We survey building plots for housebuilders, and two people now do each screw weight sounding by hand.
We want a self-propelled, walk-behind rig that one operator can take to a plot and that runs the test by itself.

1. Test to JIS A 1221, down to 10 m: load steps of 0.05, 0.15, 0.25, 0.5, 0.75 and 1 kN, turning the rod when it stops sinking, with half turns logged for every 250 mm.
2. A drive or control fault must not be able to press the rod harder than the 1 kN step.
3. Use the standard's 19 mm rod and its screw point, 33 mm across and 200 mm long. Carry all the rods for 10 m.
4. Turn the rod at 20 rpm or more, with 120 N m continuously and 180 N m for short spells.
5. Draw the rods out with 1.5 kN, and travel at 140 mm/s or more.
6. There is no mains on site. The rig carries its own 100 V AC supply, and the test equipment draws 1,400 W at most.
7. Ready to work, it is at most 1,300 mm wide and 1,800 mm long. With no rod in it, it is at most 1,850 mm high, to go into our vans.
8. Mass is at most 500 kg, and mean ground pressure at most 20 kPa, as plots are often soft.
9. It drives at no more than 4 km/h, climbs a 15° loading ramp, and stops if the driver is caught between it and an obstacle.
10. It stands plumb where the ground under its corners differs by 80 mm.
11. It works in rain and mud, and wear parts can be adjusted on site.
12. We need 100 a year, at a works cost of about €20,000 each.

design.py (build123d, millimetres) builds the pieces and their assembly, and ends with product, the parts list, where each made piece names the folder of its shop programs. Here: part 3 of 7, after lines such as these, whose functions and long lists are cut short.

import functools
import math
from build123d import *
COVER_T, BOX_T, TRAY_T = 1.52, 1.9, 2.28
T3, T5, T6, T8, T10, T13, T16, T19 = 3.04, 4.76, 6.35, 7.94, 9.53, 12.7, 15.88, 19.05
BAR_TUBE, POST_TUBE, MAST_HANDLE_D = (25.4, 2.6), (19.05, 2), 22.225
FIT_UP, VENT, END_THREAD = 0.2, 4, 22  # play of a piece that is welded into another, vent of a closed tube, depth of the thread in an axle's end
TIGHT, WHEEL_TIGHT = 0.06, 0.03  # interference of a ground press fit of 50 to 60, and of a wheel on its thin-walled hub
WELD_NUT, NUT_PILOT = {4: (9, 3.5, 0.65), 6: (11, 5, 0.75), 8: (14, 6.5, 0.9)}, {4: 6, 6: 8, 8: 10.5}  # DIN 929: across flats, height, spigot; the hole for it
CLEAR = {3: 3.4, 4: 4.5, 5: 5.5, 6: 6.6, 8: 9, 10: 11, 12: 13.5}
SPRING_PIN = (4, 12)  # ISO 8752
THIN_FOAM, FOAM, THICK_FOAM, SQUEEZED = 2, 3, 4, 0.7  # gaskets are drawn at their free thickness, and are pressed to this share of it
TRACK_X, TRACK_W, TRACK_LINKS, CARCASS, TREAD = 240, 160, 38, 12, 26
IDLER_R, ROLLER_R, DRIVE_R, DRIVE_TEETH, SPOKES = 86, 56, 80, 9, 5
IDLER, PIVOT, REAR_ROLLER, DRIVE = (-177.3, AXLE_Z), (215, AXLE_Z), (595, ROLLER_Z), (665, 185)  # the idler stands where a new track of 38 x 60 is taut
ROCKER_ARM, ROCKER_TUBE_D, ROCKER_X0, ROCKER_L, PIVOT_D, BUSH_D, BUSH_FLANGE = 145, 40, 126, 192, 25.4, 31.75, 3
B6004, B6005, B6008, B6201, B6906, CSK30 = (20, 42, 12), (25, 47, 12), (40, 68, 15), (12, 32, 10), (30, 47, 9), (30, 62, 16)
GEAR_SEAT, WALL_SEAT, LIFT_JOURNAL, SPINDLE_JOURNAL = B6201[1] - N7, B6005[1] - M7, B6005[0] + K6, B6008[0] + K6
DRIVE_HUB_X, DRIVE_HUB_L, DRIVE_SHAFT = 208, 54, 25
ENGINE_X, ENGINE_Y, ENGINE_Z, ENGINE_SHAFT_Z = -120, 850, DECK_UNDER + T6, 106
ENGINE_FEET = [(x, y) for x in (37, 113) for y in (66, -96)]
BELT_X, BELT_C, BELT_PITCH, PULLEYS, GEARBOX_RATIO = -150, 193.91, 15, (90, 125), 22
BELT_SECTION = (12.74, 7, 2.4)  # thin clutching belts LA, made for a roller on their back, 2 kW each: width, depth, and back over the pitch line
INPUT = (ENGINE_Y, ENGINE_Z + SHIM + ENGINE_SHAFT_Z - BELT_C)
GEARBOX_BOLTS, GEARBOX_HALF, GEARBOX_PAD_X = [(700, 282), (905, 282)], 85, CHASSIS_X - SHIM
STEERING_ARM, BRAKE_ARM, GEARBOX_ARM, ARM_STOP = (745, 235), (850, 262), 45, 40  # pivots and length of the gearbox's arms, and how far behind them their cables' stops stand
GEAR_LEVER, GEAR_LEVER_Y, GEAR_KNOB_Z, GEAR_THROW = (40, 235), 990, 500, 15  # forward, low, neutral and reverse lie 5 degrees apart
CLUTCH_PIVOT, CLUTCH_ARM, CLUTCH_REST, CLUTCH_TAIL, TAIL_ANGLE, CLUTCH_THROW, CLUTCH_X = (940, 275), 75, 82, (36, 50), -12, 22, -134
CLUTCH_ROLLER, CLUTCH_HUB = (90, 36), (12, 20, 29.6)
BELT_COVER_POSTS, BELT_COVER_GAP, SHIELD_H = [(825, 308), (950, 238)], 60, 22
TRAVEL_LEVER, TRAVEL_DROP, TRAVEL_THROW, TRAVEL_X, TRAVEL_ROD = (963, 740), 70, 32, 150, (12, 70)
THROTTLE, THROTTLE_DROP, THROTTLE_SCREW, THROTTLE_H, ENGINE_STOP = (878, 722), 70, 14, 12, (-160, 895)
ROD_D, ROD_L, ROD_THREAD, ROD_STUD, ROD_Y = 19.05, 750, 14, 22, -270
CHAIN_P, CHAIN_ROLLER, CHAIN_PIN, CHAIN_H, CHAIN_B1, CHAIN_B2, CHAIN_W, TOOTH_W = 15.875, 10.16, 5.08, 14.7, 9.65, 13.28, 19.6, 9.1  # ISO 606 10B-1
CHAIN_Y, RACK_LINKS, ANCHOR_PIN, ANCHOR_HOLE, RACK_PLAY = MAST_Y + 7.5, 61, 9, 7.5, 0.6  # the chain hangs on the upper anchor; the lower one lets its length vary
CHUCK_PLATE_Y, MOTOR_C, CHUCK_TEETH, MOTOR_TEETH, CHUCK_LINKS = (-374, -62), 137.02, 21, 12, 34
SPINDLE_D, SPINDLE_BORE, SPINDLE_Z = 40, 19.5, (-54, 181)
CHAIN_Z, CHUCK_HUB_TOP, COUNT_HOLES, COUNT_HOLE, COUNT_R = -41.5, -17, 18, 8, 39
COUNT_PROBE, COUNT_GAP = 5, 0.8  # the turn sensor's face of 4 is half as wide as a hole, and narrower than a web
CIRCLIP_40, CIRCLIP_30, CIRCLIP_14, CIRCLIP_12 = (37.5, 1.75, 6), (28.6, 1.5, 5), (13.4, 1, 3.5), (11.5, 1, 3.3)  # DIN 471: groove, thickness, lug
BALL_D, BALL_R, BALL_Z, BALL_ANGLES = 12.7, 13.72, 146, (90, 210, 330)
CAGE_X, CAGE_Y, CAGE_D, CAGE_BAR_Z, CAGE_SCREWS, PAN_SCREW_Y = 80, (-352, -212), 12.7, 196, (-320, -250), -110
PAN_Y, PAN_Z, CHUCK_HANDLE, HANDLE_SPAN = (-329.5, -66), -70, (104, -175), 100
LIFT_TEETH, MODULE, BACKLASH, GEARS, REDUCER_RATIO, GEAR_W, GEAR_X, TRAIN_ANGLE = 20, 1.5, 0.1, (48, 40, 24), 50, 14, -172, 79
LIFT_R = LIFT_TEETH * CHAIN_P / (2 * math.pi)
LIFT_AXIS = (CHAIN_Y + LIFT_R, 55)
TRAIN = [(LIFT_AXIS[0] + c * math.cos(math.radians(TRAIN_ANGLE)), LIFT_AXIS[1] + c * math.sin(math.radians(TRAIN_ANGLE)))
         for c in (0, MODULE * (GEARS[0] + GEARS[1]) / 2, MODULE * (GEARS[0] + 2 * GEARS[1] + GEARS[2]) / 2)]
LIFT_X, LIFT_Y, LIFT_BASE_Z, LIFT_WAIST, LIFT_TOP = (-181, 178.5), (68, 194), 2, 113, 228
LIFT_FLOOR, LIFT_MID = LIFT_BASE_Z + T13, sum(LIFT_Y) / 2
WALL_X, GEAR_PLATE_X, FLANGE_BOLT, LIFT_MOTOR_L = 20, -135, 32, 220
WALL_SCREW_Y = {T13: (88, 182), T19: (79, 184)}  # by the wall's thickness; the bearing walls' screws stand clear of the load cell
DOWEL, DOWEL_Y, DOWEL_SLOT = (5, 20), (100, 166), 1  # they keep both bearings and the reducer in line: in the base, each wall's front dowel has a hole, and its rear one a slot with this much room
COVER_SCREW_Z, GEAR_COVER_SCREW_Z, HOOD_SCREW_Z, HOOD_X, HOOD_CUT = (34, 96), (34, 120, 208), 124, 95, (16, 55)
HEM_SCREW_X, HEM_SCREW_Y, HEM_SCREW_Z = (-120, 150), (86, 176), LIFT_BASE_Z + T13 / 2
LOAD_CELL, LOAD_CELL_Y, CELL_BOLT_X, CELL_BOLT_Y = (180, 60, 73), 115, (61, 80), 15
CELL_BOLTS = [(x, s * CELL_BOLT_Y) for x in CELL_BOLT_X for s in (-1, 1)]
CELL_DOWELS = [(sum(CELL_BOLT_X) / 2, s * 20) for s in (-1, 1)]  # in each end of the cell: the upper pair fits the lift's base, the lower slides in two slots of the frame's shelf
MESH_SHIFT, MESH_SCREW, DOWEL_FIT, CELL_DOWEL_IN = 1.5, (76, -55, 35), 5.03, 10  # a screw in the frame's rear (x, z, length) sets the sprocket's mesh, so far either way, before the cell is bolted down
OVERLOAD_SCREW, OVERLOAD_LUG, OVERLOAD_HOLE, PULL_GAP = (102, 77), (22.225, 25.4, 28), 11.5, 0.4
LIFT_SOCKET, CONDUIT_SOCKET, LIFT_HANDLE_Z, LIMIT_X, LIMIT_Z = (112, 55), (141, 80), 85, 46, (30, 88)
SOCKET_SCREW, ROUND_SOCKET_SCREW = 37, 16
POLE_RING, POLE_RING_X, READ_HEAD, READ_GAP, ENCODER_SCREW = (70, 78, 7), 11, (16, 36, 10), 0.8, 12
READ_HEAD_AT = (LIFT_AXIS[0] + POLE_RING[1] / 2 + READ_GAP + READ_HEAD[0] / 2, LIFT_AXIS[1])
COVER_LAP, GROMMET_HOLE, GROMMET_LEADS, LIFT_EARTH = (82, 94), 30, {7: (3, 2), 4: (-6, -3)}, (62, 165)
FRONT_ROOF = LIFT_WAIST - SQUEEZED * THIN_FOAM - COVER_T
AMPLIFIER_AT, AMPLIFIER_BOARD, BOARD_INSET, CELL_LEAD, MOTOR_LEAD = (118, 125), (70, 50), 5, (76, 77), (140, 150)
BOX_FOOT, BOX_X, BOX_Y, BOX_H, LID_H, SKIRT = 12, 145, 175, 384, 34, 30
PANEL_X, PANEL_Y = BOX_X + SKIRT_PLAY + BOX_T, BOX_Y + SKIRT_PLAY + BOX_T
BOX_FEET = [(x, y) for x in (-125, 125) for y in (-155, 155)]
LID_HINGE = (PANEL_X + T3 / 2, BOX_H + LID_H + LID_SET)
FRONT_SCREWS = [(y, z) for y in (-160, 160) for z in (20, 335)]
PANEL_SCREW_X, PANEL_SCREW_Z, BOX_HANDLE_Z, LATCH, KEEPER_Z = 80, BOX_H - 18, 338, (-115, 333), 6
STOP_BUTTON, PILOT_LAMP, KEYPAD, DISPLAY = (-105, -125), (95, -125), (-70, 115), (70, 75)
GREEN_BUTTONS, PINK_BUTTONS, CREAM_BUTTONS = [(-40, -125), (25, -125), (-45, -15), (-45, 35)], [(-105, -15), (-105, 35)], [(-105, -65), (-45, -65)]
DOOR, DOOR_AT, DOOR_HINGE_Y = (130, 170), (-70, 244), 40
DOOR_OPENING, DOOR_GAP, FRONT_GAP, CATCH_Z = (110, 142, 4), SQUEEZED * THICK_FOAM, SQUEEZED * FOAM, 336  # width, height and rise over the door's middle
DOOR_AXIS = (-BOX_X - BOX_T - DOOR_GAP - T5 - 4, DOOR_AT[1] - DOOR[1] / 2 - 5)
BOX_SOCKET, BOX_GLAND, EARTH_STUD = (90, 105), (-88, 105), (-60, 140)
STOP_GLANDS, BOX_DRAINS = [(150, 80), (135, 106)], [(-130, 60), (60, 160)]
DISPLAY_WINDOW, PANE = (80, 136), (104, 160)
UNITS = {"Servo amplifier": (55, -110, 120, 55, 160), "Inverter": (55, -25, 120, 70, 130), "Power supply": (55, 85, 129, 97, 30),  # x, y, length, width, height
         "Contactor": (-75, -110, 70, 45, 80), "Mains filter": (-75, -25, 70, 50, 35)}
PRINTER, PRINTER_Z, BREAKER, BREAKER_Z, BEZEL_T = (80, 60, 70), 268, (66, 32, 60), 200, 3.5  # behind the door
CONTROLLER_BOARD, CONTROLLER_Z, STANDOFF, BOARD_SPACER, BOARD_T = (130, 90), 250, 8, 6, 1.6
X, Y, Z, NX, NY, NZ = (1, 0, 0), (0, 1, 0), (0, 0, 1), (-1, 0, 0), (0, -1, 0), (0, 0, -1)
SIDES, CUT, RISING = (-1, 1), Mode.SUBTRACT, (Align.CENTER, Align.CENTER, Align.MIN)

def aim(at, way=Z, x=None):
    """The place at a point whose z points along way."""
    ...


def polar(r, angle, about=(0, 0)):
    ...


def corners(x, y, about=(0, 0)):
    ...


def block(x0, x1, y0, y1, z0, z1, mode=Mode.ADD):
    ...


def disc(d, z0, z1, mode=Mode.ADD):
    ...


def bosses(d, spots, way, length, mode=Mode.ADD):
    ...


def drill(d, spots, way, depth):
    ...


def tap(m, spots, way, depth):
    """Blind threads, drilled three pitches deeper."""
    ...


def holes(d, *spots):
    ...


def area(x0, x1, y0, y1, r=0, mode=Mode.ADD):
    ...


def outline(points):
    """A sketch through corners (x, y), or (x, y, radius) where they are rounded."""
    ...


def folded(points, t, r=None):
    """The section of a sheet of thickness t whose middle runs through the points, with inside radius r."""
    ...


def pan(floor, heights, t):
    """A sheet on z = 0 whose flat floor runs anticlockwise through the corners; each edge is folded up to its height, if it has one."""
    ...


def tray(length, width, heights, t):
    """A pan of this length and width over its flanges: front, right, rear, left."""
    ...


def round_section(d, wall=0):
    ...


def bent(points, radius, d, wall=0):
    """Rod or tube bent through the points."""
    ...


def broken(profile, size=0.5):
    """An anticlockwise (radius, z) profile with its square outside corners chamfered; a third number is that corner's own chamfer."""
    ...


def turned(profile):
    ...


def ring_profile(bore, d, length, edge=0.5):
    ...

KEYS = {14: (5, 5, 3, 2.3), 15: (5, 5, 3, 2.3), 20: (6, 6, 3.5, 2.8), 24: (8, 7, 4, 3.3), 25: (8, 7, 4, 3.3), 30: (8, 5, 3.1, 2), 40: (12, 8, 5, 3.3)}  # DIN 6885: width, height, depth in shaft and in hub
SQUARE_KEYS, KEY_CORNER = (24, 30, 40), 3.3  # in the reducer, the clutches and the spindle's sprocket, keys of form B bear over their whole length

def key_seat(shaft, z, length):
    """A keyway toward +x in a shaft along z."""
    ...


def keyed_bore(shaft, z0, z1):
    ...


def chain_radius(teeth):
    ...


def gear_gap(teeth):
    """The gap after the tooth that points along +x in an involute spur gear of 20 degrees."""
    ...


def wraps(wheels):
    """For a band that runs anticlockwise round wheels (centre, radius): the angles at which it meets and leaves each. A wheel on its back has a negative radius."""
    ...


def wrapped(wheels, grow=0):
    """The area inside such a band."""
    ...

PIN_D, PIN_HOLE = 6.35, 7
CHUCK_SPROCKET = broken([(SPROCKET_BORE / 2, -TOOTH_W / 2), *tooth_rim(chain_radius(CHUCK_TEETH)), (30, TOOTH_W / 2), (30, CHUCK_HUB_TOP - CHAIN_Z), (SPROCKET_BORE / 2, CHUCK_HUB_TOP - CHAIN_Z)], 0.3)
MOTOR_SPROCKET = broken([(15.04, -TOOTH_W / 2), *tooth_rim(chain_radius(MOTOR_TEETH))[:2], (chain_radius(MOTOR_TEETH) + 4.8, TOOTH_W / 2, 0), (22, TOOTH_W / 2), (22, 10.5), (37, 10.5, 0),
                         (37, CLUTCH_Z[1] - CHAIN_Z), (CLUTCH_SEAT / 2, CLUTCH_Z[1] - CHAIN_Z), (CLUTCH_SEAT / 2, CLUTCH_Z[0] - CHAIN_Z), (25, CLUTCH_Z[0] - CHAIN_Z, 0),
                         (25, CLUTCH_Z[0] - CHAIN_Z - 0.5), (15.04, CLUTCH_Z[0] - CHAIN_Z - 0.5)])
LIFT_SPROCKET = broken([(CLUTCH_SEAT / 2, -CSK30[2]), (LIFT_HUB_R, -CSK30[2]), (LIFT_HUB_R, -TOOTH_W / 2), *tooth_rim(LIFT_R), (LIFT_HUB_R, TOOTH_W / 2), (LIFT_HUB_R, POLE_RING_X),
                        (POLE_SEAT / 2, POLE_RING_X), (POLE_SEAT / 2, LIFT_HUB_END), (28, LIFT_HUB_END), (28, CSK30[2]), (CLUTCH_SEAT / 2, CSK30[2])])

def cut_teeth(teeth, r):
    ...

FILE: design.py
def make_chuck_sprocket():
    with BuildPart() as p:
        turned(CHUCK_SPROCKET)
        cut_teeth(CHUCK_TEETH, chain_radius(CHUCK_TEETH))
        keyed_bore(SPINDLE_D, -TOOTH_W, CHUCK_HUB_TOP - CHAIN_Z)
        drill(COUNT_HOLE, [(*polar(COUNT_R, k * 360 / COUNT_HOLES), -TOOTH_W / 2) for k in range(COUNT_HOLES)], Z, TOOTH_W)  # nine pulses a half turn
    return p.part


def make_motor_sprocket():
    with BuildPart() as p:
        turned(MOTOR_SPROCKET)
        cut_teeth(MOTOR_TEETH, chain_radius(MOTOR_TEETH))
    return p.part


def make_chain_pan():
    """Its origin lies on the rod."""
    t, x = COVER_T, 67
    with BuildPart() as p:
        section = folded([(-90, -t / 2), (-x, -t / 2), (-x, PAN_Z + t / 2), (x, PAN_Z + t / 2), (x, -t / 2), (90, -t / 2)], t)
        extrude(Plane.XZ.offset(ROD_Y - PAN_Y[1]) * section, PAN_Y[1] - PAN_Y[0])
        for e, end in zip(SIDES, PAN_Y):
            y = end - ROD_Y
            extrude(Plane.YZ * folded([(y - e * t, PAN_Z + t / 2), (y + e * 3 * t, PAN_Z + t / 2), (y + e * 3 * t, -10)], t), x - 3 * t, both=True)
        disc(36, PAN_Z, PAN_Z + t, CUT)
        drill(COUNT_PROBE + 0.3, [(COUNT_R, 0, PAN_Z)], Z, t)
        drill(CLEAR[6], [(s * CAGE_X, y - ROD_Y, 0) for s in SIDES for y in (*CAGE_SCREWS, PAN_SCREW_Y)], NZ, t)
    return p.part


CAGE_Z, CAGE_L = T8 + T6, CAGE_Y[1] - CAGE_Y[0]
GUARD_HOOP = ([(s * CAGE_X, y, z) for s in SIDES for y, z in [(20, 236), (0, 190), (0, 0)][::s]], 20, CAGE_D)
GUARD_ARM = ([(0, 0, 0), (0, 0, 70), (0, CAGE_L - CAGE_D / 2, 70)], 24, CAGE_D)


def make_guard_hoop():
    with BuildPart() as p:
        bent(*GUARD_HOOP)
    return p.part


def make_guard_arm():
    with BuildPart() as p:
        bent(*GUARD_ARM)
    return p.part


def make_guard_bar():
    with BuildPart() as p:
        disc(CAGE_D, CAGE_D / 2 - CAGE_X, CAGE_X - CAGE_D / 2)
    return p.part


def make_guard_foot():
    with BuildPart() as p:
        with BuildSketch():
            area(-11, 11, -16, CAGE_L + 14, 5)
            holes(6, *[(0, y - CAGE_Y[0]) for y in CAGE_SCREWS])
        extrude(amount=T6)
    return p.part


CLAMP_BLOCK = (22.225, 38.1, 20)


def make_clamp_block():
    with BuildPart() as p:
        Box(*CLAMP_BLOCK, align=RISING)
        disc(CLEAR[8], 0, CLAMP_BLOCK[2], CUT)
    return p.part


# ======================================================================== lift unit; upright plates are drawn in (y, z) of the carriage
WALL_MIDS = (GEAR_PLATE_X - T13 / 2, -WALL_X - T19 / 2, WALL_X + T19 / 2, LIFT_X[1] - T13 / 2)
AMPLIFIER_HOLES = corners(AMPLIFIER_BOARD[0] / 2 - BOARD_INSET, AMPLIFIER_BOARD[1] / 2 - BOARD_INSET)
FLANGE_SCREWS = [q for centre in (TRAIN[0], TRAIN[2]) for q in corners(FLANGE_BOLT, FLANGE_BOLT, centre)]
FLANGE_PILOT, WALL_BORE, READ_LEAD_HOLE = 50, 39, 8
DOWELS = [(x, y) for x in WALL_MIDS[:3] for y in DOWEL_Y]
WALL_SCREWS = [(x, y) for x, t in zip(WALL_MIDS, (T13, T19, T19, T13)) for y in WALL_SCREW_Y[t]]


def make_lift_base():
    with BuildPart() as p:
        with BuildSketch():
            area(LIFT_X[0], LIFT_X[1], *LIFT_Y, 3)
            area(-11, 11, LIFT_Y[0] - 10, 150, 4, CUT)  # room for the sprocket
            holes(CLEAR[6], *WALL_SCREWS)
            holes(DOWEL[0], *DOWELS[::2])
            with Locations(*DOWELS[1::2]):
                SlotCenterToCenter(DOWEL_SLOT, DOWEL_FIT, rotation=90, mode=CUT)
            holes(8, *[(-x, LOAD_CELL_Y + y) for x, y in CELL_BOLTS], *[(s * OVERLOAD_SCREW[0], OVERLOAD_SCREW[1]) for s in SIDES])
            holes(3, *[(AMPLIFIER_AT[0] + x, AMPLIFIER_AT[1] + y) for x, y in AMPLIFIER_HOLES])
            holes(11, CELL_LEAD)
            holes(DOWEL_FIT, *[(-x, LOAD_CELL_Y + y) for x, y in CELL_DOWELS])
            holes(4, LIFT_EARTH)
        extrude(amount=T13)
        tap(4, [(x, LIFT_Y[1], T13 / 2) for x in HEM_SCREW_X], NY, 8)
        tap(4, [(LIFT_X[0], y, T13 / 2) for y in HEM_SCREW_Y], X, 8)
    return p.part

def lift_wall(top, t, screws, rear_cut=(3, 3)):
    """An upright plate, tapped in its foot for the base and in its edges for a cover."""
    y0, y1 = LIFT_Y
    extrude(outline([(y0, LIFT_FLOOR), (y1, LIFT_FLOOR), (y1, top - rear_cut[1]), (y1 - rear_cut[0], top), (y0 + 3, top), (y0, top - 3)]), t / 2, both=True)
    tap(6, [(y, LIFT_FLOOR, 0) for y in WALL_SCREW_Y[t]], Y, 15)
    tap(4, [(y0, z, 0) for z in screws], X, 8)
    tap(4, [(y1, z, 0) for z in screws], NX, 8)


def dowel_holes():
    spots = [(y, LIFT_FLOOR, 0) for y in DOWEL_Y]
    drill(DOWEL[0] - 0.2, spots, Y, DOWEL[1] / 2 + 2)
    drill(DOWEL[0], spots, Y, DOWEL[1] / 2 + 0.5)


def make_left_bearing_wall():
    with BuildPart() as p:
        lift_wall(LIFT_WAIST, T19, COVER_SCREW_Z)
        front, step = LIFT_Y[0], COVER_LAP[1] + 1
        extrude(outline([(front, FRONT_ROOF - 3), (front + 3, FRONT_ROOF), (step, FRONT_ROOF), (step, LIFT_WAIST), (front, LIFT_WAIST)]), T19, both=True, mode=CUT)  # step for the covers' lap
        dowel_holes()
        drill(WALL_BORE, [(*LIFT_AXIS, T19 / 2)], NZ, T19)
        drill(WALL_SEAT, [(*LIFT_AXIS, T19 / 2)], NZ, B6005[2])
    return p.part


def make_right_bearing_wall():
    with BuildPart() as p:
        add(make_left_bearing_wall())
        mirror(about=Plane.XY, mode=Mode.REPLACE)
        drill(CLEAR[3], [(READ_HEAD_AT[0], READ_HEAD_AT[1] + s * ENCODER_SCREW, T19 / 2) for s in SIDES], NZ, T19)
        drill(READ_LEAD_HOLE, [(*READ_HEAD_AT, T19 / 2)], NZ, T19)
    return p.part


def make_gear_plate():
    with BuildPart() as p:
        lift_wall(LIFT_TOP, T13, GEAR_COVER_SCREW_Z)
        dowel_holes()
        drill(FLANGE_PILOT, [(*TRAIN[0], T13 / 2), (*TRAIN[2], T13 / 2)], NZ, T13)
        drill(12, [(*TRAIN[1], T13 / 2)], NZ, T13)
        drill(CLEAR[6], [(*q, T13 / 2) for q in FLANGE_SCREWS], NZ, T13)
    return p.part


def make_end_plate():
    with BuildPart() as p:
        lift_wall(HOOD_SCREW_Z + 7, T13, [HOOD_SCREW_Z])
        drill(CLEAR[6], [(LIFT_MID + s * HANDLE_SPAN / 2, LIFT_HANDLE_Z, T13 / 2) for s in SIDES], NZ, T13)
    return p.part


JOURNAL_END, REDUCER_BORE, LIFT_SHAFT_END, CLUTCH_HALF = 34, 24, 87, CSK30[2]  # two clutches stand side by side
LIFT_SHAFT = broken([(0, -LIFT_SHAFT_END), (REDUCER_BORE / 2, -LIFT_SHAFT_END), (REDUCER_BORE / 2, -JOURNAL_END - 1.5), (LIFT_JOURNAL / 2, -JOURNAL_END), (LIFT_JOURNAL / 2, -WALL_X), (16.5, -WALL_X),
                     (16.5, -CLUTCH_HALF, 0.3), (CSK30[0] / 2, -CLUTCH_HALF), (CSK30[0] / 2, CLUTCH_HALF), (LIFT_JOURNAL / 2, CLUTCH_HALF), (LIFT_JOURNAL / 2, JOURNAL_END), (0, JOURNAL_END)])
LIFT_KEYS = [(REDUCER_BORE, -60, 40), (CSK30[0], 0, 2 * CLUTCH_HALF)]  # shaft, middle, length
LIFT_SPACER = ring_profile(25.2, 33, WALL_X - CLUTCH_HALF, 0.3)


def make_lift_shaft():
    with BuildPart() as p:
        turned(LIFT_SHAFT)
        for key in LIFT_KEYS:
            key_seat(*key)
    return p.part


def make_lift_spacer():
    with BuildPart() as p:
        turned(LIFT_SPACER)
    return p.part


def make_lift_sprocket():
    with BuildPart() as p:
        turned(LIFT_SPROCKET)
        cut_teeth(LIFT_TEETH, LIFT_R)
    return p.part


GEAR_BORE, GEAR_L = 14, 23


def gear_blank(teeth):
    tip = MODULE * (teeth + 2) / 2
    if teeth == GEARS[1]:
        return broken([(GEAR_SEAT / 2, 0), (tip, 0, 0), (tip, GEAR_W, 0), (13.5, GEAR_W), (13.5, B6201[2]), (GEAR_SEAT / 2, B6201[2])])
    return broken([(GEAR_BORE / 2, 0), (tip, 0, 0), (tip, GEAR_W, 0), (13, GEAR_W), (13, GEAR_L), (GEAR_BORE / 2, GEAR_L)], 0.3)


def gear(teeth):
    with BuildPart() as p:
        turned(gear_blank(teeth))
        with BuildSketch():
            gap = gear_gap(teeth)
            with PolarLocations(0, teeth):
                add(gap)
        extrude(amount=GEAR_W, mode=CUT)
        if teeth != GEARS[1]:
            keyed_bore(GEAR_BORE, 0, GEAR_L)
    return p.part


def make_input_gear():
    return gear(GEARS[0])


def make_idler_gear():
    return gear(GEARS[1])


def make_motor_pinion():
    return gear(GEARS[2])


GEAR_GAP = GEAR_PLATE_X - T13 - GEAR_X
STUD_END = LIFT_X[0] - GEAR_X + 1  # the gear cover keeps the stud in its hole
GEAR_STUD = broken([(0, STUD_END), (6, STUD_END), (6, -1.1, 0), (CIRCLIP_12[0] / 2, -1.1), (CIRCLIP_12[0] / 2, 0), (6, 0, 0), (6, B6201[2]), (8.5, B6201[2]), (8.5, GEAR_GAP),
                    (6.02, GEAR_GAP), (6.02, GEAR_GAP + 12), (0, GEAR_GAP + 12)])


def make_gear_stud():
    with BuildPart() as p:
        turned(GEAR_STUD)
    return p.part


COVER_SCREWS = [(x, z) for x in WALL_MIDS[1:3] for z in COVER_SCREW_Z]
COVER_X = (GEAR_PLATE_X + 0.5, LIFT_X[1] - T13 - 0.5)


def cover_half(e):
    """The front (-1) or the rear (1) of the lift unit, folded over its top, where the rear laps over the front on a gasket."""
    t, y, roof = COVER_T, LIFT_Y[e > 0], (FRONT_ROOF, LIFT_WAIST)[e > 0] + COVER_T / 2
    extrude(Plane.YZ.offset(COVER_X[0]) * folded([(y + e * t / 2, LIFT_BASE_Z), (y + e * t / 2, roof), (COVER_LAP[e < 0], roof)], t), COVER_X[1] - COVER_X[0])
    drill(CLEAR[4], [(x, y, z) for x, z in COVER_SCREWS], (0, e, 0), t)


def make_lift_front():
    with BuildPart() as p:
        cover_half(-1)
        with BuildSketch(Plane.XZ.offset(-LIFT_Y[0])):
            area(-12, 12, -10, 98, 4)
            with Locations(CONDUIT_SOCKET):
                Circle(12)
            with Locations(*[(LIMIT_X, z) for z in LIMIT_Z]):
                Circle(4.15)
            with Locations(*corners(ROUND_SOCKET_SCREW, ROUND_SOCKET_SCREW, CONDUIT_SOCKET)[::3]):
                Circle(CLEAR[4] / 2)
        extrude(amount=COVER_T, mode=CUT)
    return p.part


def make_lift_cover():
    """It slides out rearward under the motor, and bares the amplifier board and the depth encoder."""
    with BuildPart() as p:
        cover_half(1)
        with BuildSketch(Plane.XZ.offset(-LIFT_Y[1])):
            with Locations(LIFT_SOCKET):
                RectangleRounded(60, 34, 3)
            with Locations(*[(LIFT_SOCKET[0] + s * SOCKET_SCREW, LIFT_SOCKET[1]) for s in SIDES]):
                Circle(CLEAR[4] / 2)
        extrude(amount=-COVER_T, mode=CUT)
        drill(GROMMET_HOLE, [(*MOTOR_LEAD, LIFT_WAIST)], Z, COVER_T)
        drill(CLEAR[4], [(x, LIFT_Y[1], HEM_SCREW_Z) for x in HEM_SCREW_X], Y, COVER_T)
    return p.part


def make_lap_gasket():
    with BuildPart() as p:
        block(*COVER_X, *COVER_LAP, 0, THIN_FOAM)
    return p.part


def make_gear_cover():
    t, (y0, y1), depth = COVER_T, LIFT_Y, GEAR_PLATE_X - LIFT_X[0] + COVER_T
    with BuildPart() as p:
        pan([(y0 + 2 * t, LIFT_BASE_Z), (y1 - 2 * t, LIFT_BASE_Z), (y1 - 2 * t, LIFT_TOP - 2 * t), (y0 + 2 * t, LIFT_TOP - 2 * t)], [0, depth, depth, depth], t)
        drill(CLEAR[4], [(y0 - t, z, depth - T13 / 2) for z in GEAR_COVER_SCREW_Z], X, y1 - y0 + 2 * t)
        drill(CLEAR[6], [(LIFT_MID + s * HANDLE_SPAN / 2, LIFT_HANDLE_Z, 0) for s in SIDES], Z, t)
        drill(CLEAR[4], [(y, HEM_SCREW_Z, 0) for y in HEM_SCREW_Y], Z, t)
    return p.part


def make_vent_hood():
    """Drawn as seen from inside, in (-y, z)."""
    t, (y0, y1), depth = COVER_T, LIFT_Y, LIFT_X[1] + 2 * COVER_T - HOOD_X
    rear, front, low, top = 2 * t - y1, -2 * t - y0, LIFT_WAIST + 0.5, LIFT_TOP - 2 * t
    with BuildPart() as p:
        pan([(rear, low), (front, low), (front, top), (rear + HOOD_CUT[0], top), (rear, top - HOOD_CUT[1])], [0, *[depth] * 4], t)
        drill(CLEAR[4], [(-y1 - t, HOOD_SCREW_Z, 2 * t + T13 / 2)], X, y1 - y0 + 2 * t)
        with BuildSketch():
            with Locations((-LIFT_MID, 158)):
                with GridLocations(52, 11, 2, 5):
                    SlotOverall(42, 5)
        extrude(amount=t, mode=CUT)
    return p.part


def board(size):
    with BuildPart() as p:
        Box(*size, BOARD_T, align=RISING)
        drill(3.2, [(x, y, 0) for x, y in corners(size[0] / 2 - BOARD_INSET, size[1] / 2 - BOARD_INSET)], Z, BOARD_T)
    return p.part


def make_amplifier_board():
    return board(AMPLIFIER_BOARD)


# ======================================================================== control box
BOX_WALL_H = BOX_H - 2 * BOX_T - FIT_UP
FLANGE_HALF, BOX_RAIL_H, FRONT_H = BOX_Y - FRONT_SCREWS[-1][0] - 1.4, 38, BOX_H - SKIRT - 2
CONTROLLER_HOLES = corners(CONTROLLER_BOARD[0] / 2 - BOARD_INSET, CONTROLLER_BOARD[1] / 2 - BOARD_INSET, (0, CONTROLLER_Z))
UNIT_SCREWS = [(x + s * (length / 2 + 6), y) for x, y, length, _, _ in UNITS.values() for s in SIDES]
BUTTONS = [STOP_BUTTON, PILOT_LAMP, *GREEN_BUTTONS, *PINK_BUTTONS, *CREAM_BUTTONS]
PANE_SCREWS = corners(45, 75)
DISPLAY_SCREWS, LATCH_SCREWS = [(DISPLAY[0] + x, DISPLAY[1] + y) for x, y in PANE_SCREWS], [(LATCH[0], LATCH[1] + s * 10) for s in SIDES]
PRINTER_SCREWS, BREAKER_SCREWS = [(0, s * 38) for s in SIDES], [(s * 42, 0) for s in SIDES]
BEZEL_SCREWS = [(DOOR_AT[0] + u, z + v) for z, spots in ((PRINTER_Z, PRINTER_SCREWS), (BREAKER_Z, BREAKER_SCREWS)) for u, v in spots]
HINGE_SCREW_Y, HINGE_SCREW_Z = [DOOR_AT[0] + s * DOOR_HINGE_Y + e * 7 for s in SIDES for e in SIDES], 13


def make_controller_board():
    return board(CONTROLLER_BOARD)


def make_box_wall():
    t, x, y = BOX_T, BOX_X - BOX_T / 2, BOX_Y - BOX_T / 2
    with BuildPart() as p:
        extrude(folded([(t + FRONT_GAP - BOX_X, -y), (x, -y), (x, y), (t + FRONT_GAP - BOX_X, y)], t), BOX_WALL_H)
        drill(NUT_PILOT[4], [(s * PANEL_SCREW_X, -BOX_Y, PANEL_SCREW_Z) for s in SIDES], Y, 2 * BOX_Y)
        drill(4.2, [(BOX_X, *q) for q in CONTROLLER_HOLES], NX, t)
        drill(CLEAR[6], [(s * HANDLE_SPAN / 2, -BOX_Y, BOX_HANDLE_Z) for s in SIDES], Y, t)
        drill(CLEAR[4], [(u, -BOX_Y, z) for u, z in LATCH_SCREWS], Y, t)
        drill(CLEAR[4], [(BOX_SOCKET[0] + s * SOCKET_SCREW, BOX_Y, BOX_SOCKET[1]) for s in SIDES], NY, t)
        drill(16.3, [(BOX_X, *q) for q in STOP_GLANDS], NX, t)
        drill(16.3, [(BOX_GLAND[0], BOX_Y, BOX_GLAND[1])], NY, t)
        with BuildSketch(Plane.XZ.offset(-BOX_Y)):
            with Locations(BOX_SOCKET):
                RectangleRounded(60, 34, 3)
        extrude(amount=t, mode=CUT)
    return p.part


def make_box_flange():
    """Its origin lies under the front's screws."""
    with BuildPart() as p:
        with BuildSketch():
            area(-FLANGE_HALF, FLANGE_HALF, 0, BOX_WALL_H)
            holes(NUT_PILOT[4], *[(0, z) for _, z in FRONT_SCREWS[:2]])
        extrude(amount=BOX_T)
    return p.part


def make_box_rail():  # above and below, it closes the frame that the gaskets bear on
    with BuildPart() as p:
        Box(2 * (FRONT_SCREWS[-1][0] - FLANGE_HALF), BOX_RAIL_H, BOX_T, align=RISING)
    return p.part


def make_gasket(length, width, tape, t):
    """Foam tape laid in a frame of this size over all."""
    with BuildPart() as p:
        with BuildSketch():
            Rectangle(length, width)
            Rectangle(length - 2 * tape, width - 2 * tape, mode=CUT)
        extrude(amount=t)
    return p.part


def make_display_pane():
    """Bedded in sealant all round, it closes the display's window and screw holes."""
    with BuildPart() as p:
        with BuildSketch():
            RectangleRounded(*PANE, 3)
            holes(CLEAR[3], *PANE_SCREWS)
        extrude(amount=T3)
    return p.part


def make_box_floor():
    with BuildPart() as p:
        with BuildSketch():
            x, y = BOX_X - BOX_T - FIT_UP / 2, BOX_Y - BOX_T - FIT_UP / 2
            area(FRONT_GAP - x, x, -y, y, 3)
            holes(6, *BOX_DRAINS)
            holes(4, *UNIT_SCREWS, *BOX_FEET, EARTH_STUD)
        extrude(amount=T5)
    return p.part


def make_printer_plate():
    with BuildPart() as p:
        with BuildSketch():
            area(-BOX_Y + 8, BOX_Y - 8, -72, 72, 2)
            for (width, height, _), z in ((PRINTER, PRINTER_Z), (BREAKER, BREAKER_Z)):
                with Locations((DOOR_AT[0], z - DOOR_AT[1])):
                    RectangleRounded(width + 4, height + 4, 2, mode=CUT)
            area(10, 135, -52, 52, 10, CUT)  # a driver reaches the controller board's screws through it
            holes(CLEAR[3], *[(y, z - DOOR_AT[1]) for y, z in BEZEL_SCREWS])
        extrude(amount=BOX_T)
    return p.part


def make_box_front():
    t, y = BOX_T, BOX_Y - 2 * BOX_T + 0.3
    with BuildPart() as p:
        pan([(-y, 0), (y, 0), (y, FRONT_H), (-y, FRONT_H)], [0, 16, 0, 16], t)
        drill(CLEAR[4], [(*q, 0) for q in (*FRONT_SCREWS, (DOOR_AT[0], CATCH_Z))], Z, t)
        drill(CLEAR[3], [(u, DOOR_AXIS[1] - HINGE_SCREW_Z, 0) for u in HINGE_SCREW_Y], Z, t)
        with BuildSketch():
            with Locations((DOOR_AT[0], DOOR_AT[1] + DOOR_OPENING[2])):
                RectangleRounded(*DOOR_OPENING[:2], 3)
        extrude(amount=t, mode=CUT)
    return p.part


def make_printer_door():
    with BuildPart() as p:
        with BuildSketch():
            RectangleRounded(*DOOR, 3)
            holes(CLEAR[3], *[(y - DOOR_AT[0], DOOR_AXIS[1] + HINGE_SCREW_Z - DOOR_AT[1]) for y in HINGE_SCREW_Y])
        extrude(amount=T5)
    return p.part


def make_box_panel():
    """Lies face down: its y is the box's -y."""
    t, flip = BOX_T, lambda spots: [(x, -y, 0) for x, y in spots]
    with BuildPart() as p:
        tray(2 * PANEL_X, 2 * PANEL_Y, [SKIRT] * 4, t)
        drill(22.3, flip(BUTTONS), Z, t)
        drill(CLEAR[3], flip(DISPLAY_SCREWS), Z, t)
        drill(CLEAR[4], [(s * PANEL_SCREW_X, -PANEL_Y, BOX_H - PANEL_SCREW_Z) for s in SIDES], Y, 2 * PANEL_Y)
        with BuildSketch():
            with Locations(*flip([DISPLAY])):
                RectangleRounded(*DISPLAY_WINDOW, 2)
            with Locations(*flip([KEYPAD])):
                RectangleRounded(12, 30, 2)
        extrude(amount=t, mode=CUT)
    return p.part


def make_hinge_post():
    with BuildPart() as p:
        with BuildSketch():
            add(outline([(-30, BOX_H - LID_HINGE[1] - 24, 3), (30, BOX_H - LID_HINGE[1] - 24, 3), (30, -8, 2), (-1, -8), (-1, -4.6), (-30, -4.6)]))
        extrude(amount=T3 / 2, both=True)
    return p.part


def make_box_lid():
    with BuildPart() as p:
        tray(2 * BOX_X - 2, 2 * BOX_Y - 4, [LID_H] * 4, BOX_T)
    return p.part


# ======================================================================== standard parts
ACROSS_FLATS, NUT_HEIGHT = {3: 5.5, 4: 7, 5: 8, 6: 10, 8: 13, 10: 16, 12: 18, 16: 20, 22: 27}, {4: 3.2, 6: 5.2, 8: 6.8, 10: 8.4, 12: 10.8}
HEADS = {"ISO4762": {3: (5.5, 3), 4: (7, 4), 5: (8.5, 5), 6: (10, 6), 8: (13, 8), 10: (16, 10)}, "ISO4017": {6: (10, 4), 8: (13, 5.3), 10: (16, 6.4), 12: (18, 7.5)},
         "ISO7380": {4: (7.6, 2.2), 5: (9.5, 2.75), 6: (10.5, 3.3), 8: (14, 4.4)}, "ISO7045": {3: (5.6, 2.4), 4: (8, 3.1)}}


def hexagon(across, z0, z1, mode=Mode.ADD):
    with BuildSketch(Plane.XY.offset(z0)) as s:
        RegularPolygon(across / 2, 6, major_radius=False)
    extrude(s.sketch, z1 - z0, mode=mode)


@functools.cache
def make_screw(name):
    kind, size = name.split(" M")
    d, length = map(int, size.split("x"))
    width, h = HEADS.get(kind, {}).get(d, (d, 0))
    with BuildPart() as p:
        turned([(0, -length), (0.4 * d, -length), (d / 2, 0.1 * d - length), (d / 2, 0), (0, 0)])
        if kind == "ISO4017":
            hexagon(width, 0, h)
        elif kind == "ISO4762":
            turned([(0, 0), (width / 2, 0), (width / 2, 0.9 * h), (0.45 * width, h), (0, h)])
        elif h:
            turned([(0, 0), (width / 2, 0), (width / 2, (0.15 if kind == "ISO7380" else 0.45) * h), (0.39 * width, 0.72 * h), (0.24 * width, h), (0, h)])
        if kind not in ("ISO4017", "ROD"):
            hexagon(d * (0.8 if kind == "ISO4762" else 0.5), h - 0.55 * (h or d), h, CUT)
    return p.part


def make_nut(d, height=None):
    with BuildPart() as p:
        hexagon(ACROSS_FLATS[d], 0, height or NUT_HEIGHT[d])
        disc(d, 0, height or NUT_HEIGHT[d], CUT)
    return p.part


def make_lock_nut():
    with BuildPart() as p:
        add(make_nut(8))
        turned([(4, NUT_HEIGHT[8]), (6.1, NUT_HEIGHT[8]), (5.2, 9.2), (4, 9.2)])
    return p.part


SHOULDER_SCREWS = {8: (6, 9.5, 13, 5.5), 10: (8, 13, 16, 7), 12: (10, 16, 18, 9)}  # after ISO 7379, the smallest with a short thread: thread, its length, head, its height


def make_shoulder_screw(d, length):
    """The end of its shoulder lies on z = 0."""
    m, thread, head, h = SHOULDER_SCREWS[d]
    with BuildPart() as p:
        turned(broken([(0, -thread), (m / 2, -thread), (m / 2, 0), (d / 2 - 0.02, 0, 0), (d / 2 - 0.02, length), (head / 2, length, 0), (head / 2, length + h), (0, length + h)]))
        hexagon(d / 2, length + h / 2, length + h, CUT)
    return p.part


PULL_PIN_L, PULL_RING = 39.5, (20, 11.5)


def make_pull_pin():
    with BuildPart() as p:
        turned(broken([(0, -PULL_PIN_L), (4.98, -PULL_PIN_L, 1.5), (4.98, 0), (7, 0), (7, 3), (4, 3), (4, 13), (0, 13)]))
        with Locations(aim((0, 0, PULL_RING[0]), X)):
            Torus(PULL_RING[1], 1)
    return p.part


def make_weld_nut(m=8):
    flats, height, spigot = WELD_NUT[m]
    with BuildPart() as p:
        hexagon(flats, 0, height)
        disc(NUT_PILOT[m] - 0.1, -spigot, 0)
        disc(m, -spigot, height, CUT)
    return p.part


def make_round(profile):
    with BuildPart() as p:
        turned(profile)
    return p.part


def make_ring(bore, d, length):
    return make_round(ring_profile(bore, d, length, 0))


RACE = {B6004: 27, B6005: 32, B6008: 50, B6201: 18.4, B6906: 35, CSK30: 44}


def make_inner_ring(size):
    with BuildPart() as p:
        disc(RACE[size], 0, size[2])
        keyed_bore(size[0], 0, size[2]) if size == CSK30 else disc(size[0], 0, size[2], CUT)
    return p.part


def make_outer_ring(size):
    a, c, w = RACE[size] / 2 + 0.1, size[1] / 2, size[2]
    b = c - 0.3 * (c - size[0] / 2)
    return make_round([(a, 0.3), (b, 0.3), (b, 0), (c, 0), (c, w), (b, w), (b, w - 0.3), (a, w - 0.3)])


def make_key(shaft, length):
    with BuildPart() as p:
        with BuildSketch():
            (Rectangle if shaft in SQUARE_KEYS else SlotOverall)(length, KEYS[shaft][0])
        extrude(amount=KEYS[shaft][1])
    return p.part


def make_circlip(size):
    r, t, ear = size[0] / 2, *size[1:]
    with BuildPart() as p:
        with BuildSketch():
            with Locations((0, 0.15 * ear)):
                Circle(r + 0.55 * ear)
            area(-1.2 * ear, 1.2 * ear, -r - ear, 0)
            Circle(r + ear, mode=Mode.INTERSECT)
            holes(2 * r)
            area(-0.3 * ear, 0.3 * ear, -r - ear, 0, mode=CUT)
            holes(0.4 * ear, *[(s * 0.75 * ear, -math.sqrt((r + 0.55 * ear) ** 2 - (0.75 * ear) ** 2)) for s in SIDES])
        extrude(amount=t)
    return p.part


def make_ball():
    with BuildPart() as p:
        Sphere(BALL_D / 2)
    return p.part


def make_cap_ring():
    with BuildPart() as p:
        extrude(round_section(50.6, 0.8), 3.6)
        block(-30, 0, -1.5, 1.5, 0, 4, CUT)
    return p.part


def make_shaft_seal(shaft, d, w):
    a, c = shaft / 2, d / 2
    return make_round([(a + 1, 0), (c, 0), (c, w), (c - 2, w), (c - 2, 2), (a + 3.5, 2), (a + 3.5, w - 1), (a + 1, w - 1), (a - 0.1, w - 3)])


def make_spring_pin():
    """Drawn closed, as it sits in its hole."""
    return make_round(ring_profile(0.6 * SPRING_PIN[0], *SPRING_PIN, 0.2))


def make_rocker_bush():
    bore = PIVOT_D / 2 + 0.04
    return make_round([(bore, -BUSH_FLANGE), (19, -BUSH_FLANGE), (19, 0), ((BUSH_D + TIGHT) / 2, 0), ((BUSH_D + TIGHT) / 2, 25), (bore, 25)])


def make_knob_screw(length):
    with BuildPart() as p:
        turned([(0, -length), (4, -length), (4, 0), (8, 0), (8, 12), (16, 16), (16, 26, 3), (0, 26)])
        drill(10, [(*polar(18, 60 * k), 10) for k in range(6)], Z, 20)
    return p.part


def make_wing_screw():
    with BuildPart() as p:
        turned([(0, -25), (4, -25), (4, 0), (7.5, 0), (6, 10), (0, 10)])
        extrude(Plane.XZ * outline([(-6, 1), (6, 1), (21, 17, 4), (12, 24, 4), (0, 6), (-12, 24, 4), (-21, 17, 4)]), 1.5, both=True)
    return p.part


def make_ring_pin():
    with BuildPart() as p:
        turned([(0, -185), (2, -185), (PIN_D / 2, -180), (PIN_D / 2, 0), (8, 0), (5, 7), (0, 7)])
        with Locations(aim((0, 0, 18.5), (1, -1, 0))):
            Torus(13, 3)
    return p.part


HANDLE_H = 40.7


def make_bridge_handle():
    x, z = HANDLE_SPAN / 2, HANDLE_H - 7
    with BuildPart() as p:
        bent([(-x, 0, 0), (-x, 0, z), (x, 0, z), (x, 0, 0)], 18, 14)
        drill(6, [(-x, 0, 0), (x, 0, 0)], Z, 12)
    return p.part


def roller_chain(pins):
    """Chain 10B-1 through these pins; its first link is an outer link."""
    links = [Location((a + b) / 2, (0, 0, math.degrees(math.atan2(b.Y - a.Y, b.X - a.X)))) for a, b in zip(pins, pins[1:])]
    with BuildSketch() as plate:
        SlotCenterToCenter(CHAIN_P, CHAIN_H)
        holes(CHAIN_P, *[(0, s * (11.8 + CHAIN_P) / 2) for s in SIDES])
    with BuildPart() as outer:
        for s in SIDES:
            extrude(Pos(0, 0, s * (CHAIN_B2 / 2 + 0.85)) * plate.sketch, 0.8, both=True)
        bosses(CHAIN_PIN, [(s * CHAIN_P / 2, 0, -CHAIN_W / 2) for s in SIDES], Z, CHAIN_W)
    with BuildPart() as inner:
        for s in SIDES:
            extrude(Pos(0, 0, s * CHAIN_B1 / 2) * plate.sketch, s * (CHAIN_B2 - CHAIN_B1) / 2)
        bosses(CHAIN_ROLLER, [(s * CHAIN_P / 2, 0, -CHAIN_B1 / 2) for s in SIDES], Z, CHAIN_B1)
        drill(CHAIN_PIN + 0.08, [(s * CHAIN_P / 2, 0, -CHAIN_W / 2) for s in SIDES], Z, CHAIN_W)
    return Part(Compound([(outer, inner)[k % 2].part.solid().moved(link) for k, link in enumerate(links)]).wrapped)


def make_rack_chain():
    return roller_chain([Vector(0, -k * CHAIN_P) for k in range(RACK_LINKS + 1)])


def chuck_chain_pins():
    """Anticlockwise from the spindle's sprocket round the motor's."""
    r1, r2 = chain_radius(CHUCK_TEETH), chain_radius(MOTOR_TEETH)
    a = math.degrees(math.asin((r1 - r2) / MOTOR_C))
    run, wrap = MOTOR_C * math.cos(math.radians(a)) / CHAIN_P, MOTOR_TEETH * (0.5 - a / 180)
    return [Vector(polar(k * CHAIN_P, 90 + a, polar(r1, a)) if k < run
                   else polar(r2, a + (k - run) * 360 / MOTOR_TEETH, (0, MOTOR_C)) if k < run + wrap
                   else polar((k - run - wrap) * CHAIN_P, 270 - a, polar(r2, 180 - a, (0, MOTOR_C))) if k < 2 * run + wrap
                   else polar(r1, a + (k - CHUCK_LINKS) * 360 / CHUCK_TEETH)) for k in range(CHUCK_LINKS + 1)]


def make_chuck_chain():
    return roller_chain(chuck_chain_pins())


# ======================================================================== bought units of the carrier
TRACK_WHEELS = [(DRIVE, DRIVE_R), (IDLER, IDLER_R), (REAR_ROLLER, ROLLER_R)]


def track_places(shift):
    """One place a pitch along the inside of the track, from the sprocket's rearmost tooth; z points outward and x across."""
    legs, angles = [], wraps(TRACK_WHEELS)
    for (centre, r), (a0, a1), (following, r1) in zip(TRACK_WHEELS, angles, [*TRACK_WHEELS[1:], TRACK_WHEELS[0]]):
        legs.append((centre, r, a0, math.radians(a1 - a0) * (r + CARCASS / 2), math.dist(polar(r, a1, centre), polar(r1, a1, following))))
    length, places = sum(arc + run for *_, arc, run in legs), []
    for k in range(TRACK_LINKS):
        s = (math.radians(-angles[0][0] % 360) * (DRIVE_R + CARCASS / 2) + (k + shift) * length / TRACK_LINKS) % length
        for centre, r, a0, arc, run in legs:
            if 0 <= s < arc + run:
                a = a0 + math.degrees(min(s, arc) / (r + CARCASS / 2))
                places.append(aim((*polar(max(s - arc, 0), a + 90, polar(r, a, centre)), 0), (*polar(1, a), 0), Z))
            s -= arc + run
    return places


def make_track():
    wave = [(-78, 11), (-46, 7), (-24, -10), (24, -10), (46, 7), (78, 11)]
    with BuildPart() as tread:
        extrude(Pos(0, 0, 5) * outline([(x, y - 13) for x, y in wave] + [(x, y + 13) for x, y in wave[::-1]]), TREAD - 5, taper=12)
    with BuildPart() as p:
        extrude(wrapped(TRACK_WHEELS, CARCASS) - wrapped(TRACK_WHEELS), TRACK_W / 2, both=True)
        with Locations(*track_places(0.5)):
            add(tread.part)
            with Locations((-17, 0, -7), (17, 0, -7)):
                Box(10, 20, 22)  # guide horns
        with Locations(*track_places(0)):
            Box(17, 32, 2 * CARCASS + 3, mode=CUT)
    return p.part


def make_engine():
    """Its shaft points along -x from the origin, and its cylinder leans toward -y."""
    lean = aim((65, 0, 0), (0, *polar(1, 155)))
    with BuildPart() as p:
        block(7, 127, -75, 75, -92, 78)
        fillet(p.edges().filter_by(Axis.X), 18)
        block(7, 127, 48, 78, -92, -54, CUT)
        block(23, 127, -111, 81, -ENGINE_SHAFT_Z, 15 - ENGINE_SHAFT_Z)
        drill(CLEAR[8], [(x, y, -ENGINE_SHAFT_Z) for x, y in ENGINE_FEET], Z, 15)
        with Locations(lean):
            disc(84, 0, 145)
            with Locations(*[(0, 0, 84 + 8 * k) for k in range(8)]):
                Box(106, 104, 2.5)
            block(-50, 50, -46, 46, 143, 171)
            block(-43, 43, -33, 33, 171, 197)
        bosses(30, [(45, -150, 74), (105, -135, 74)], Z, 55)
        block(5, 99, -232, -112, 124, 214)  # silencer
        fillet(p.faces().sort_by(Axis.Z)[-1].edges(), 12)
        with Locations(*corners(37.5, 45, (72.5, 0))):
            block(-10, 10, -12.5, 12.5, 64, 126)
        bosses(124, [(0, 0, 0)], X, 8)
        drill(20.2, [(0, 0, 0)], X, 38)
        bosses(26, [(40, 65, -34)], (0, *polar(1, 30)), 45)
    return p.part


def make_engine_covers():
    with BuildPart() as p:
        with BuildSketch(Plane.YZ.offset(127)):
            Circle(98)
            Rectangle(165, 130, rotation=155, align=(Align.MIN, Align.CENTER))
        extrude(amount=78)
        with Locations(aim((205, 0, 0), X)):
            disc(160, 0, 45)  # recoil starter
            with PolarLocations(54, 12):
                block(-17, 17, -4.5, 4.5, 39, 45, CUT)
        block(220, 236, 40, 80, 62, 83)
        block(104, 216, -220, -90, 129, 225)  # air cleaner
        fillet(p.faces().sort_by(Axis.Z)[-1].edges(), 14)
        block(135, 195, -130, -100, 100, 129)
    return p.part


def make_fuel_tank():
    with BuildPart() as p:
        with BuildSketch(Plane.XY.offset(126)):
            area(18, 226, -84, 130, 30)
        extrude(amount=100)
        fillet(p.faces().sort_by(Axis.Z)[-1].edges(), 18)
        bosses(58, [(122, 23, 226)], Z, 14)
    return p.part


PULLEY_KEY, ENGINE_SHAFT, INPUT_SHAFT = 28, 20, 15


def make_pulley_shaft(d, length):
    """A keyed shaft end of the engine or the gearbox, with the belt on z = 0."""
    with BuildPart() as p:
        turned(broken([(0, -23), (d / 2, -23), (d / 2, length), (0, length)], 1))
        key_seat(d, 2, PULLEY_KEY)
    return p.part


PULLEY_SCREW_Z = 16

def make_pulley(d, shaft):
    r, hub, face = d / 2, shaft / 2 + 10, -BELT_PITCH - 10
    grooves = [(r + q, z + w) for z in (-BELT_PITCH, 0) for q, w in ((3.3, -6.7), (-9, -2.22), (-9, 2.22), (3.3, 6.7))]
    with BuildPart() as p:
        turned([(0, face), (hub, face), (hub, 0), (r - 15, 0), (r - 15, face), (r + 3.3, face), *grooves, (r + 3.3, 10), (hub, 10), (hub, 22), (0, 22)])
        keyed_bore(shaft, face, 22)
        drill(6, [(0, 0, PULLEY_SCREW_Z)], NY, hub)
    return p.part


ROLLER_STUD = CLUTCH_ROLLER[1] + 4


def make_roller_stud():
    with BuildPart() as p:
        turned([(0, -T6), (5, -T6), (5, 0), (9, 0), (9, 10), (12, 10), (12, ROLLER_STUD - 10), (9, ROLLER_STUD - 10), (9, ROLLER_STUD), (0, ROLLER_STUD)])
        hexagon(ACROSS_FLATS[10], ROLLER_STUD, ROLLER_STUD + 6)
    return p.part


def make_clutch_roller():
    r = CLUTCH_ROLLER[0] / 2
    half = [(12.05, 9.95), (9.1, 9.95), (9.1, 8), (15, 8), (15, 18), (r - 2, 18), (r - 2, 2), (r, 2)]
    return make_round(half + [(q, ROLLER_STUD - z) for q, z in half[::-1]])


CABLE_SPRING = (7, 1, 30)


def make_cable_spring():
    """Hangs by its lower eye at the origin; its coils are drawn solid."""
    r, wire, body = CABLE_SPRING
    with BuildPart() as p:
        with Locations(*[aim((0, 0, z), Y) for z in (r, 3 * r + body - 4)]):
            Torus(r, wire)
        turned([(0, 2 * r - 1), (r + wire, 2 * r - 1), (r + wire, 2 * r + body - 3), (0, 2 * r + body - 3)])
    return p.part


def make_v_belt():
    """Its slack is drawn where the clutch's roller takes it up."""
    r, (width, depth, back) = PULLEYS[1] / 2, BELT_SECTION
    base = width - 2 * depth * math.tan(math.radians(20))
    roller = tuple(Vector(polar(CLUTCH_ARM, CLUTCH_REST + CLUTCH_THROW, CLUTCH_PIVOT)) - Vector(INPUT))[:2]
    wheels = [((0, 0), r), (roller, -CLUTCH_ROLLER[0] / 2 - back), ((0, BELT_C), PULLEYS[0] / 2)]
    with BuildPart() as p:
        sweep(Plane.YZ * outline([(-r - back, -width / 2), (depth - r - back, -base / 2), (depth - r - back, base / 2), (-r - back, width / 2)]), wrapped(wheels).wire())
    return p.part


STAGES = [(12, 45), (18, 44), (21.5, 51.6)]  # pitch radii of the gearbox's three pairs
LAYSHAFTS = [tuple(Vector(INPUT) + (Vector(DRIVE) - Vector(INPUT)).normalized() * (sum(map(sum, STAGES[:k])) + 0.15 * k))[:2] for k in (1, 2)]
GEARBOX_ARMS, SELECTOR_Y = [(-1, STEERING_ARM), (1, STEERING_ARM), (1, BRAKE_ARM)], 900


def make_gearbox():
    """Drawn in (y, z) of the carrier; of its gears only the forward train is drawn."""
    with BuildPart() as p:
        extrude(wrapped([(DRIVE, 72), (INPUT, 55), *[(q, 16) for q in GEARBOX_BOLTS[::-1]]]), GEARBOX_HALF, both=True)
        fillet(p.edges().filter_by(Plane.XY), 6)
        extrude(wrapped([(DRIVE, 80), (INPUT, 63)]), 7, both=True)
        bosses(50, [(*DRIVE, -195)], Z, 390)
        bosses(20, [(*q, -GEARBOX_PAD_X) for q in GEARBOX_BOLTS], Z, 2 * GEARBOX_PAD_X)
        bosses(40, [(*INPUT, 0)], NZ, 112)
        extrude(wrapped([(DRIVE, 65), (INPUT, 48)]), 66, both=True, mode=CUT)
        drill(32.4, [(*DRIVE, -195)], Z, 390)
        drill(20.4, [(*q, -78) for q in LAYSHAFTS], Z, 156)
        drill(INPUT_SHAFT + 0.4, [(*INPUT, -112)], Z, 52)
        for s in SIDES:
            drill(10, [(*q, s * GEARBOX_PAD_X) for q in GEARBOX_BOLTS], (0, 0, -s), 25)
        for s, (y, z) in GEARBOX_ARMS:
            drill(10.1, [(y, z, s * GEARBOX_HALF)], (0, 0, -s), 14)
            block(y + ARM_STOP, y + ARM_STOP + 6, z - GEARBOX_ARM - 7, z - GEARBOX_ARM + 7, s * 78, s * (GEARBOX_HALF + 11))
            drill(3.2, [(y + ARM_STOP, z - GEARBOX_ARM, s * (GEARBOX_HALF + 4))], X, 6)
        bosses(24, [(SELECTOR_Y, *GEAR_LEVER[::-1])], X, 16)
        drill(10.1, [(SELECTOR_Y + 2, *GEAR_LEVER[::-1])], X, 14)
    return p.part


def make_gearbox_arm():
    with BuildPart() as p:
        extrude(Pos(0, 0, 2) * wrapped([((0, 0), 9), ((GEARBOX_ARM, 0), 6)]), 4)
        disc(10, -13.9, 2)
        drill(5, [(GEARBOX_ARM, 0, 2)], Z, 4)
    return p.part


def make_gear_lever():
    reach = GEAR_LEVER_Y - SELECTOR_Y
    with BuildPart() as p:
        bent([(0, 2.1, 0), (0, reach, 0), (0, reach, GEAR_KNOB_Z - GEAR_LEVER[1])], 30, 10)
        with Locations((0, reach, GEAR_KNOB_Z - GEAR_LEVER[1])):
            Sphere(16)
    return p.part


def make_gearbox_input():
    with BuildPart() as p:
        add(make_pulley_shaft(INPUT_SHAFT, -50 - BELT_X))
        disc(2 * STAGES[0][0], -64 - BELT_X, -48 - BELT_X)
    return p.part


def make_layshaft(k):
    with BuildPart() as p:
        disc(20, -77.8, 77.8)
        disc(2 * STAGES[k][1], *((-64, -50), (-44, -28))[k])
        disc(2 * STAGES[k + 1][0], *((-44, -28), (-22, 22))[k])
    return p.part


DRIVE_KEY = (DRIVE_SHAFT, 27, 40)


def make_gearbox_output():
    with BuildPart() as p:
        turned(broken([(0, 1 - DRIVE_HUB_X), (16, 1 - DRIVE_HUB_X), (16, 0), (DRIVE_SHAFT / 2, 0), (DRIVE_SHAFT / 2, DRIVE_HUB_L - 0.5), (0, DRIVE_HUB_L - 0.5)]))
        disc(2 * STAGES[2][1], 4 - DRIVE_HUB_X, 20 - DRIVE_HUB_X)
        key_seat(*DRIVE_KEY)
        drill(10, [(0, 0, DRIVE_HUB_L)], NZ, 24)
    return p.part


def make_grip():
    r = 0.97 * BAR_TUBE[0] / 2
    return make_round([(r, -110), (19, -110), (19, -105), (15.5, -103), (17, -50), (16, 4, 3), (0, 4), (0, 0), (r, 0)])


LEVER_PIVOT, LEVER_SCREW_X, STEERING_THROW = (34, 0, -130), -22, 20


def make_lever_bracket():
    """Its origin lies on the handlebar's end; x points down."""
    x, _, z = LEVER_PIVOT
    with BuildPart() as p:
        disc(35, z - 10, z + 10)
        block(0, x + 10, -10, 10, z - 10, z + 10)
        block(x - 12, x + 10, -5.2, 5.2, z - 10, z + 10, CUT)
        bosses(6, [(x, -10, z)], Y, 20)
        block(-28, 0, -8, 8, z - 7, z + 7)
        disc(BAR_TUBE[0], z - 10, z + 10, CUT)
        block(-28, 0, -1, 1, z - 10, z + 10, CUT)
        drill(CLEAR[5], [(LEVER_SCREW_X, 0, z)], Y, 8)
        drill(5, [(LEVER_SCREW_X, 0, z)], NY, 8)
    return p.part


def make_steering_lever():
    x, _, z = LEVER_PIVOT
    with BuildPart() as p:
        extrude(Plane.XZ * Pos(x, z) * outline([(-8, -8, 5), (26, -10, 5), (22, 30, 20), (34, 100, 40), (58, 132, 3), (52, 137, 3), (25, 103, 40), (8, 30, 20), (-8, 8, 5)]), 5, both=True)
        drill(6.1, [(x, -5, z)], Y, 10)
    return p.part


def make_throttle_quadrant():
    with BuildPart() as p:
        block(-22, 22, -14, 14, 0, THROTTLE_H)
        disc(10, THROTTLE_H, THROTTLE_H + 7)
        disc(20, THROTTLE_H + 7, THROTTLE_H + 10)
        drill(5, [(s * THROTTLE_SCREW, 0, 0) for s in SIDES], Z, THROTTLE_H)
    return p.part


def make_travel_lever():
    r, end = TRAVEL_ROD[0] / 2, TRAVEL_ROD[1]
    return make_round([(0, -8), (4, -8), (4, 0), (r, 0), (r, end - 64), (9, end - 64), (12, end, 4), (0, end)])


def make_throttle_lever():
    with BuildPart() as p:
        extrude(Pos(0, 0, THROTTLE_H + 0.1) * wrapped([((0, 0), 13), ((60, 0), 7)]), 6.8)
        disc(10.1, THROTTLE_H, THROTTLE_H + 7, CUT)
    return p.part


def make_cover_spacer():
    with BuildPart() as p:
        hexagon(10, 0, BELT_COVER_GAP)
        disc(6, -12, 0)
        disc(6, BELT_COVER_GAP - 14, BELT_COVER_GAP, CUT)
    return p.part


GENERATOR_TOP, GENERATOR_R, STARTER, OUTLET = 380, 50, (-130, 160), (0, 30)
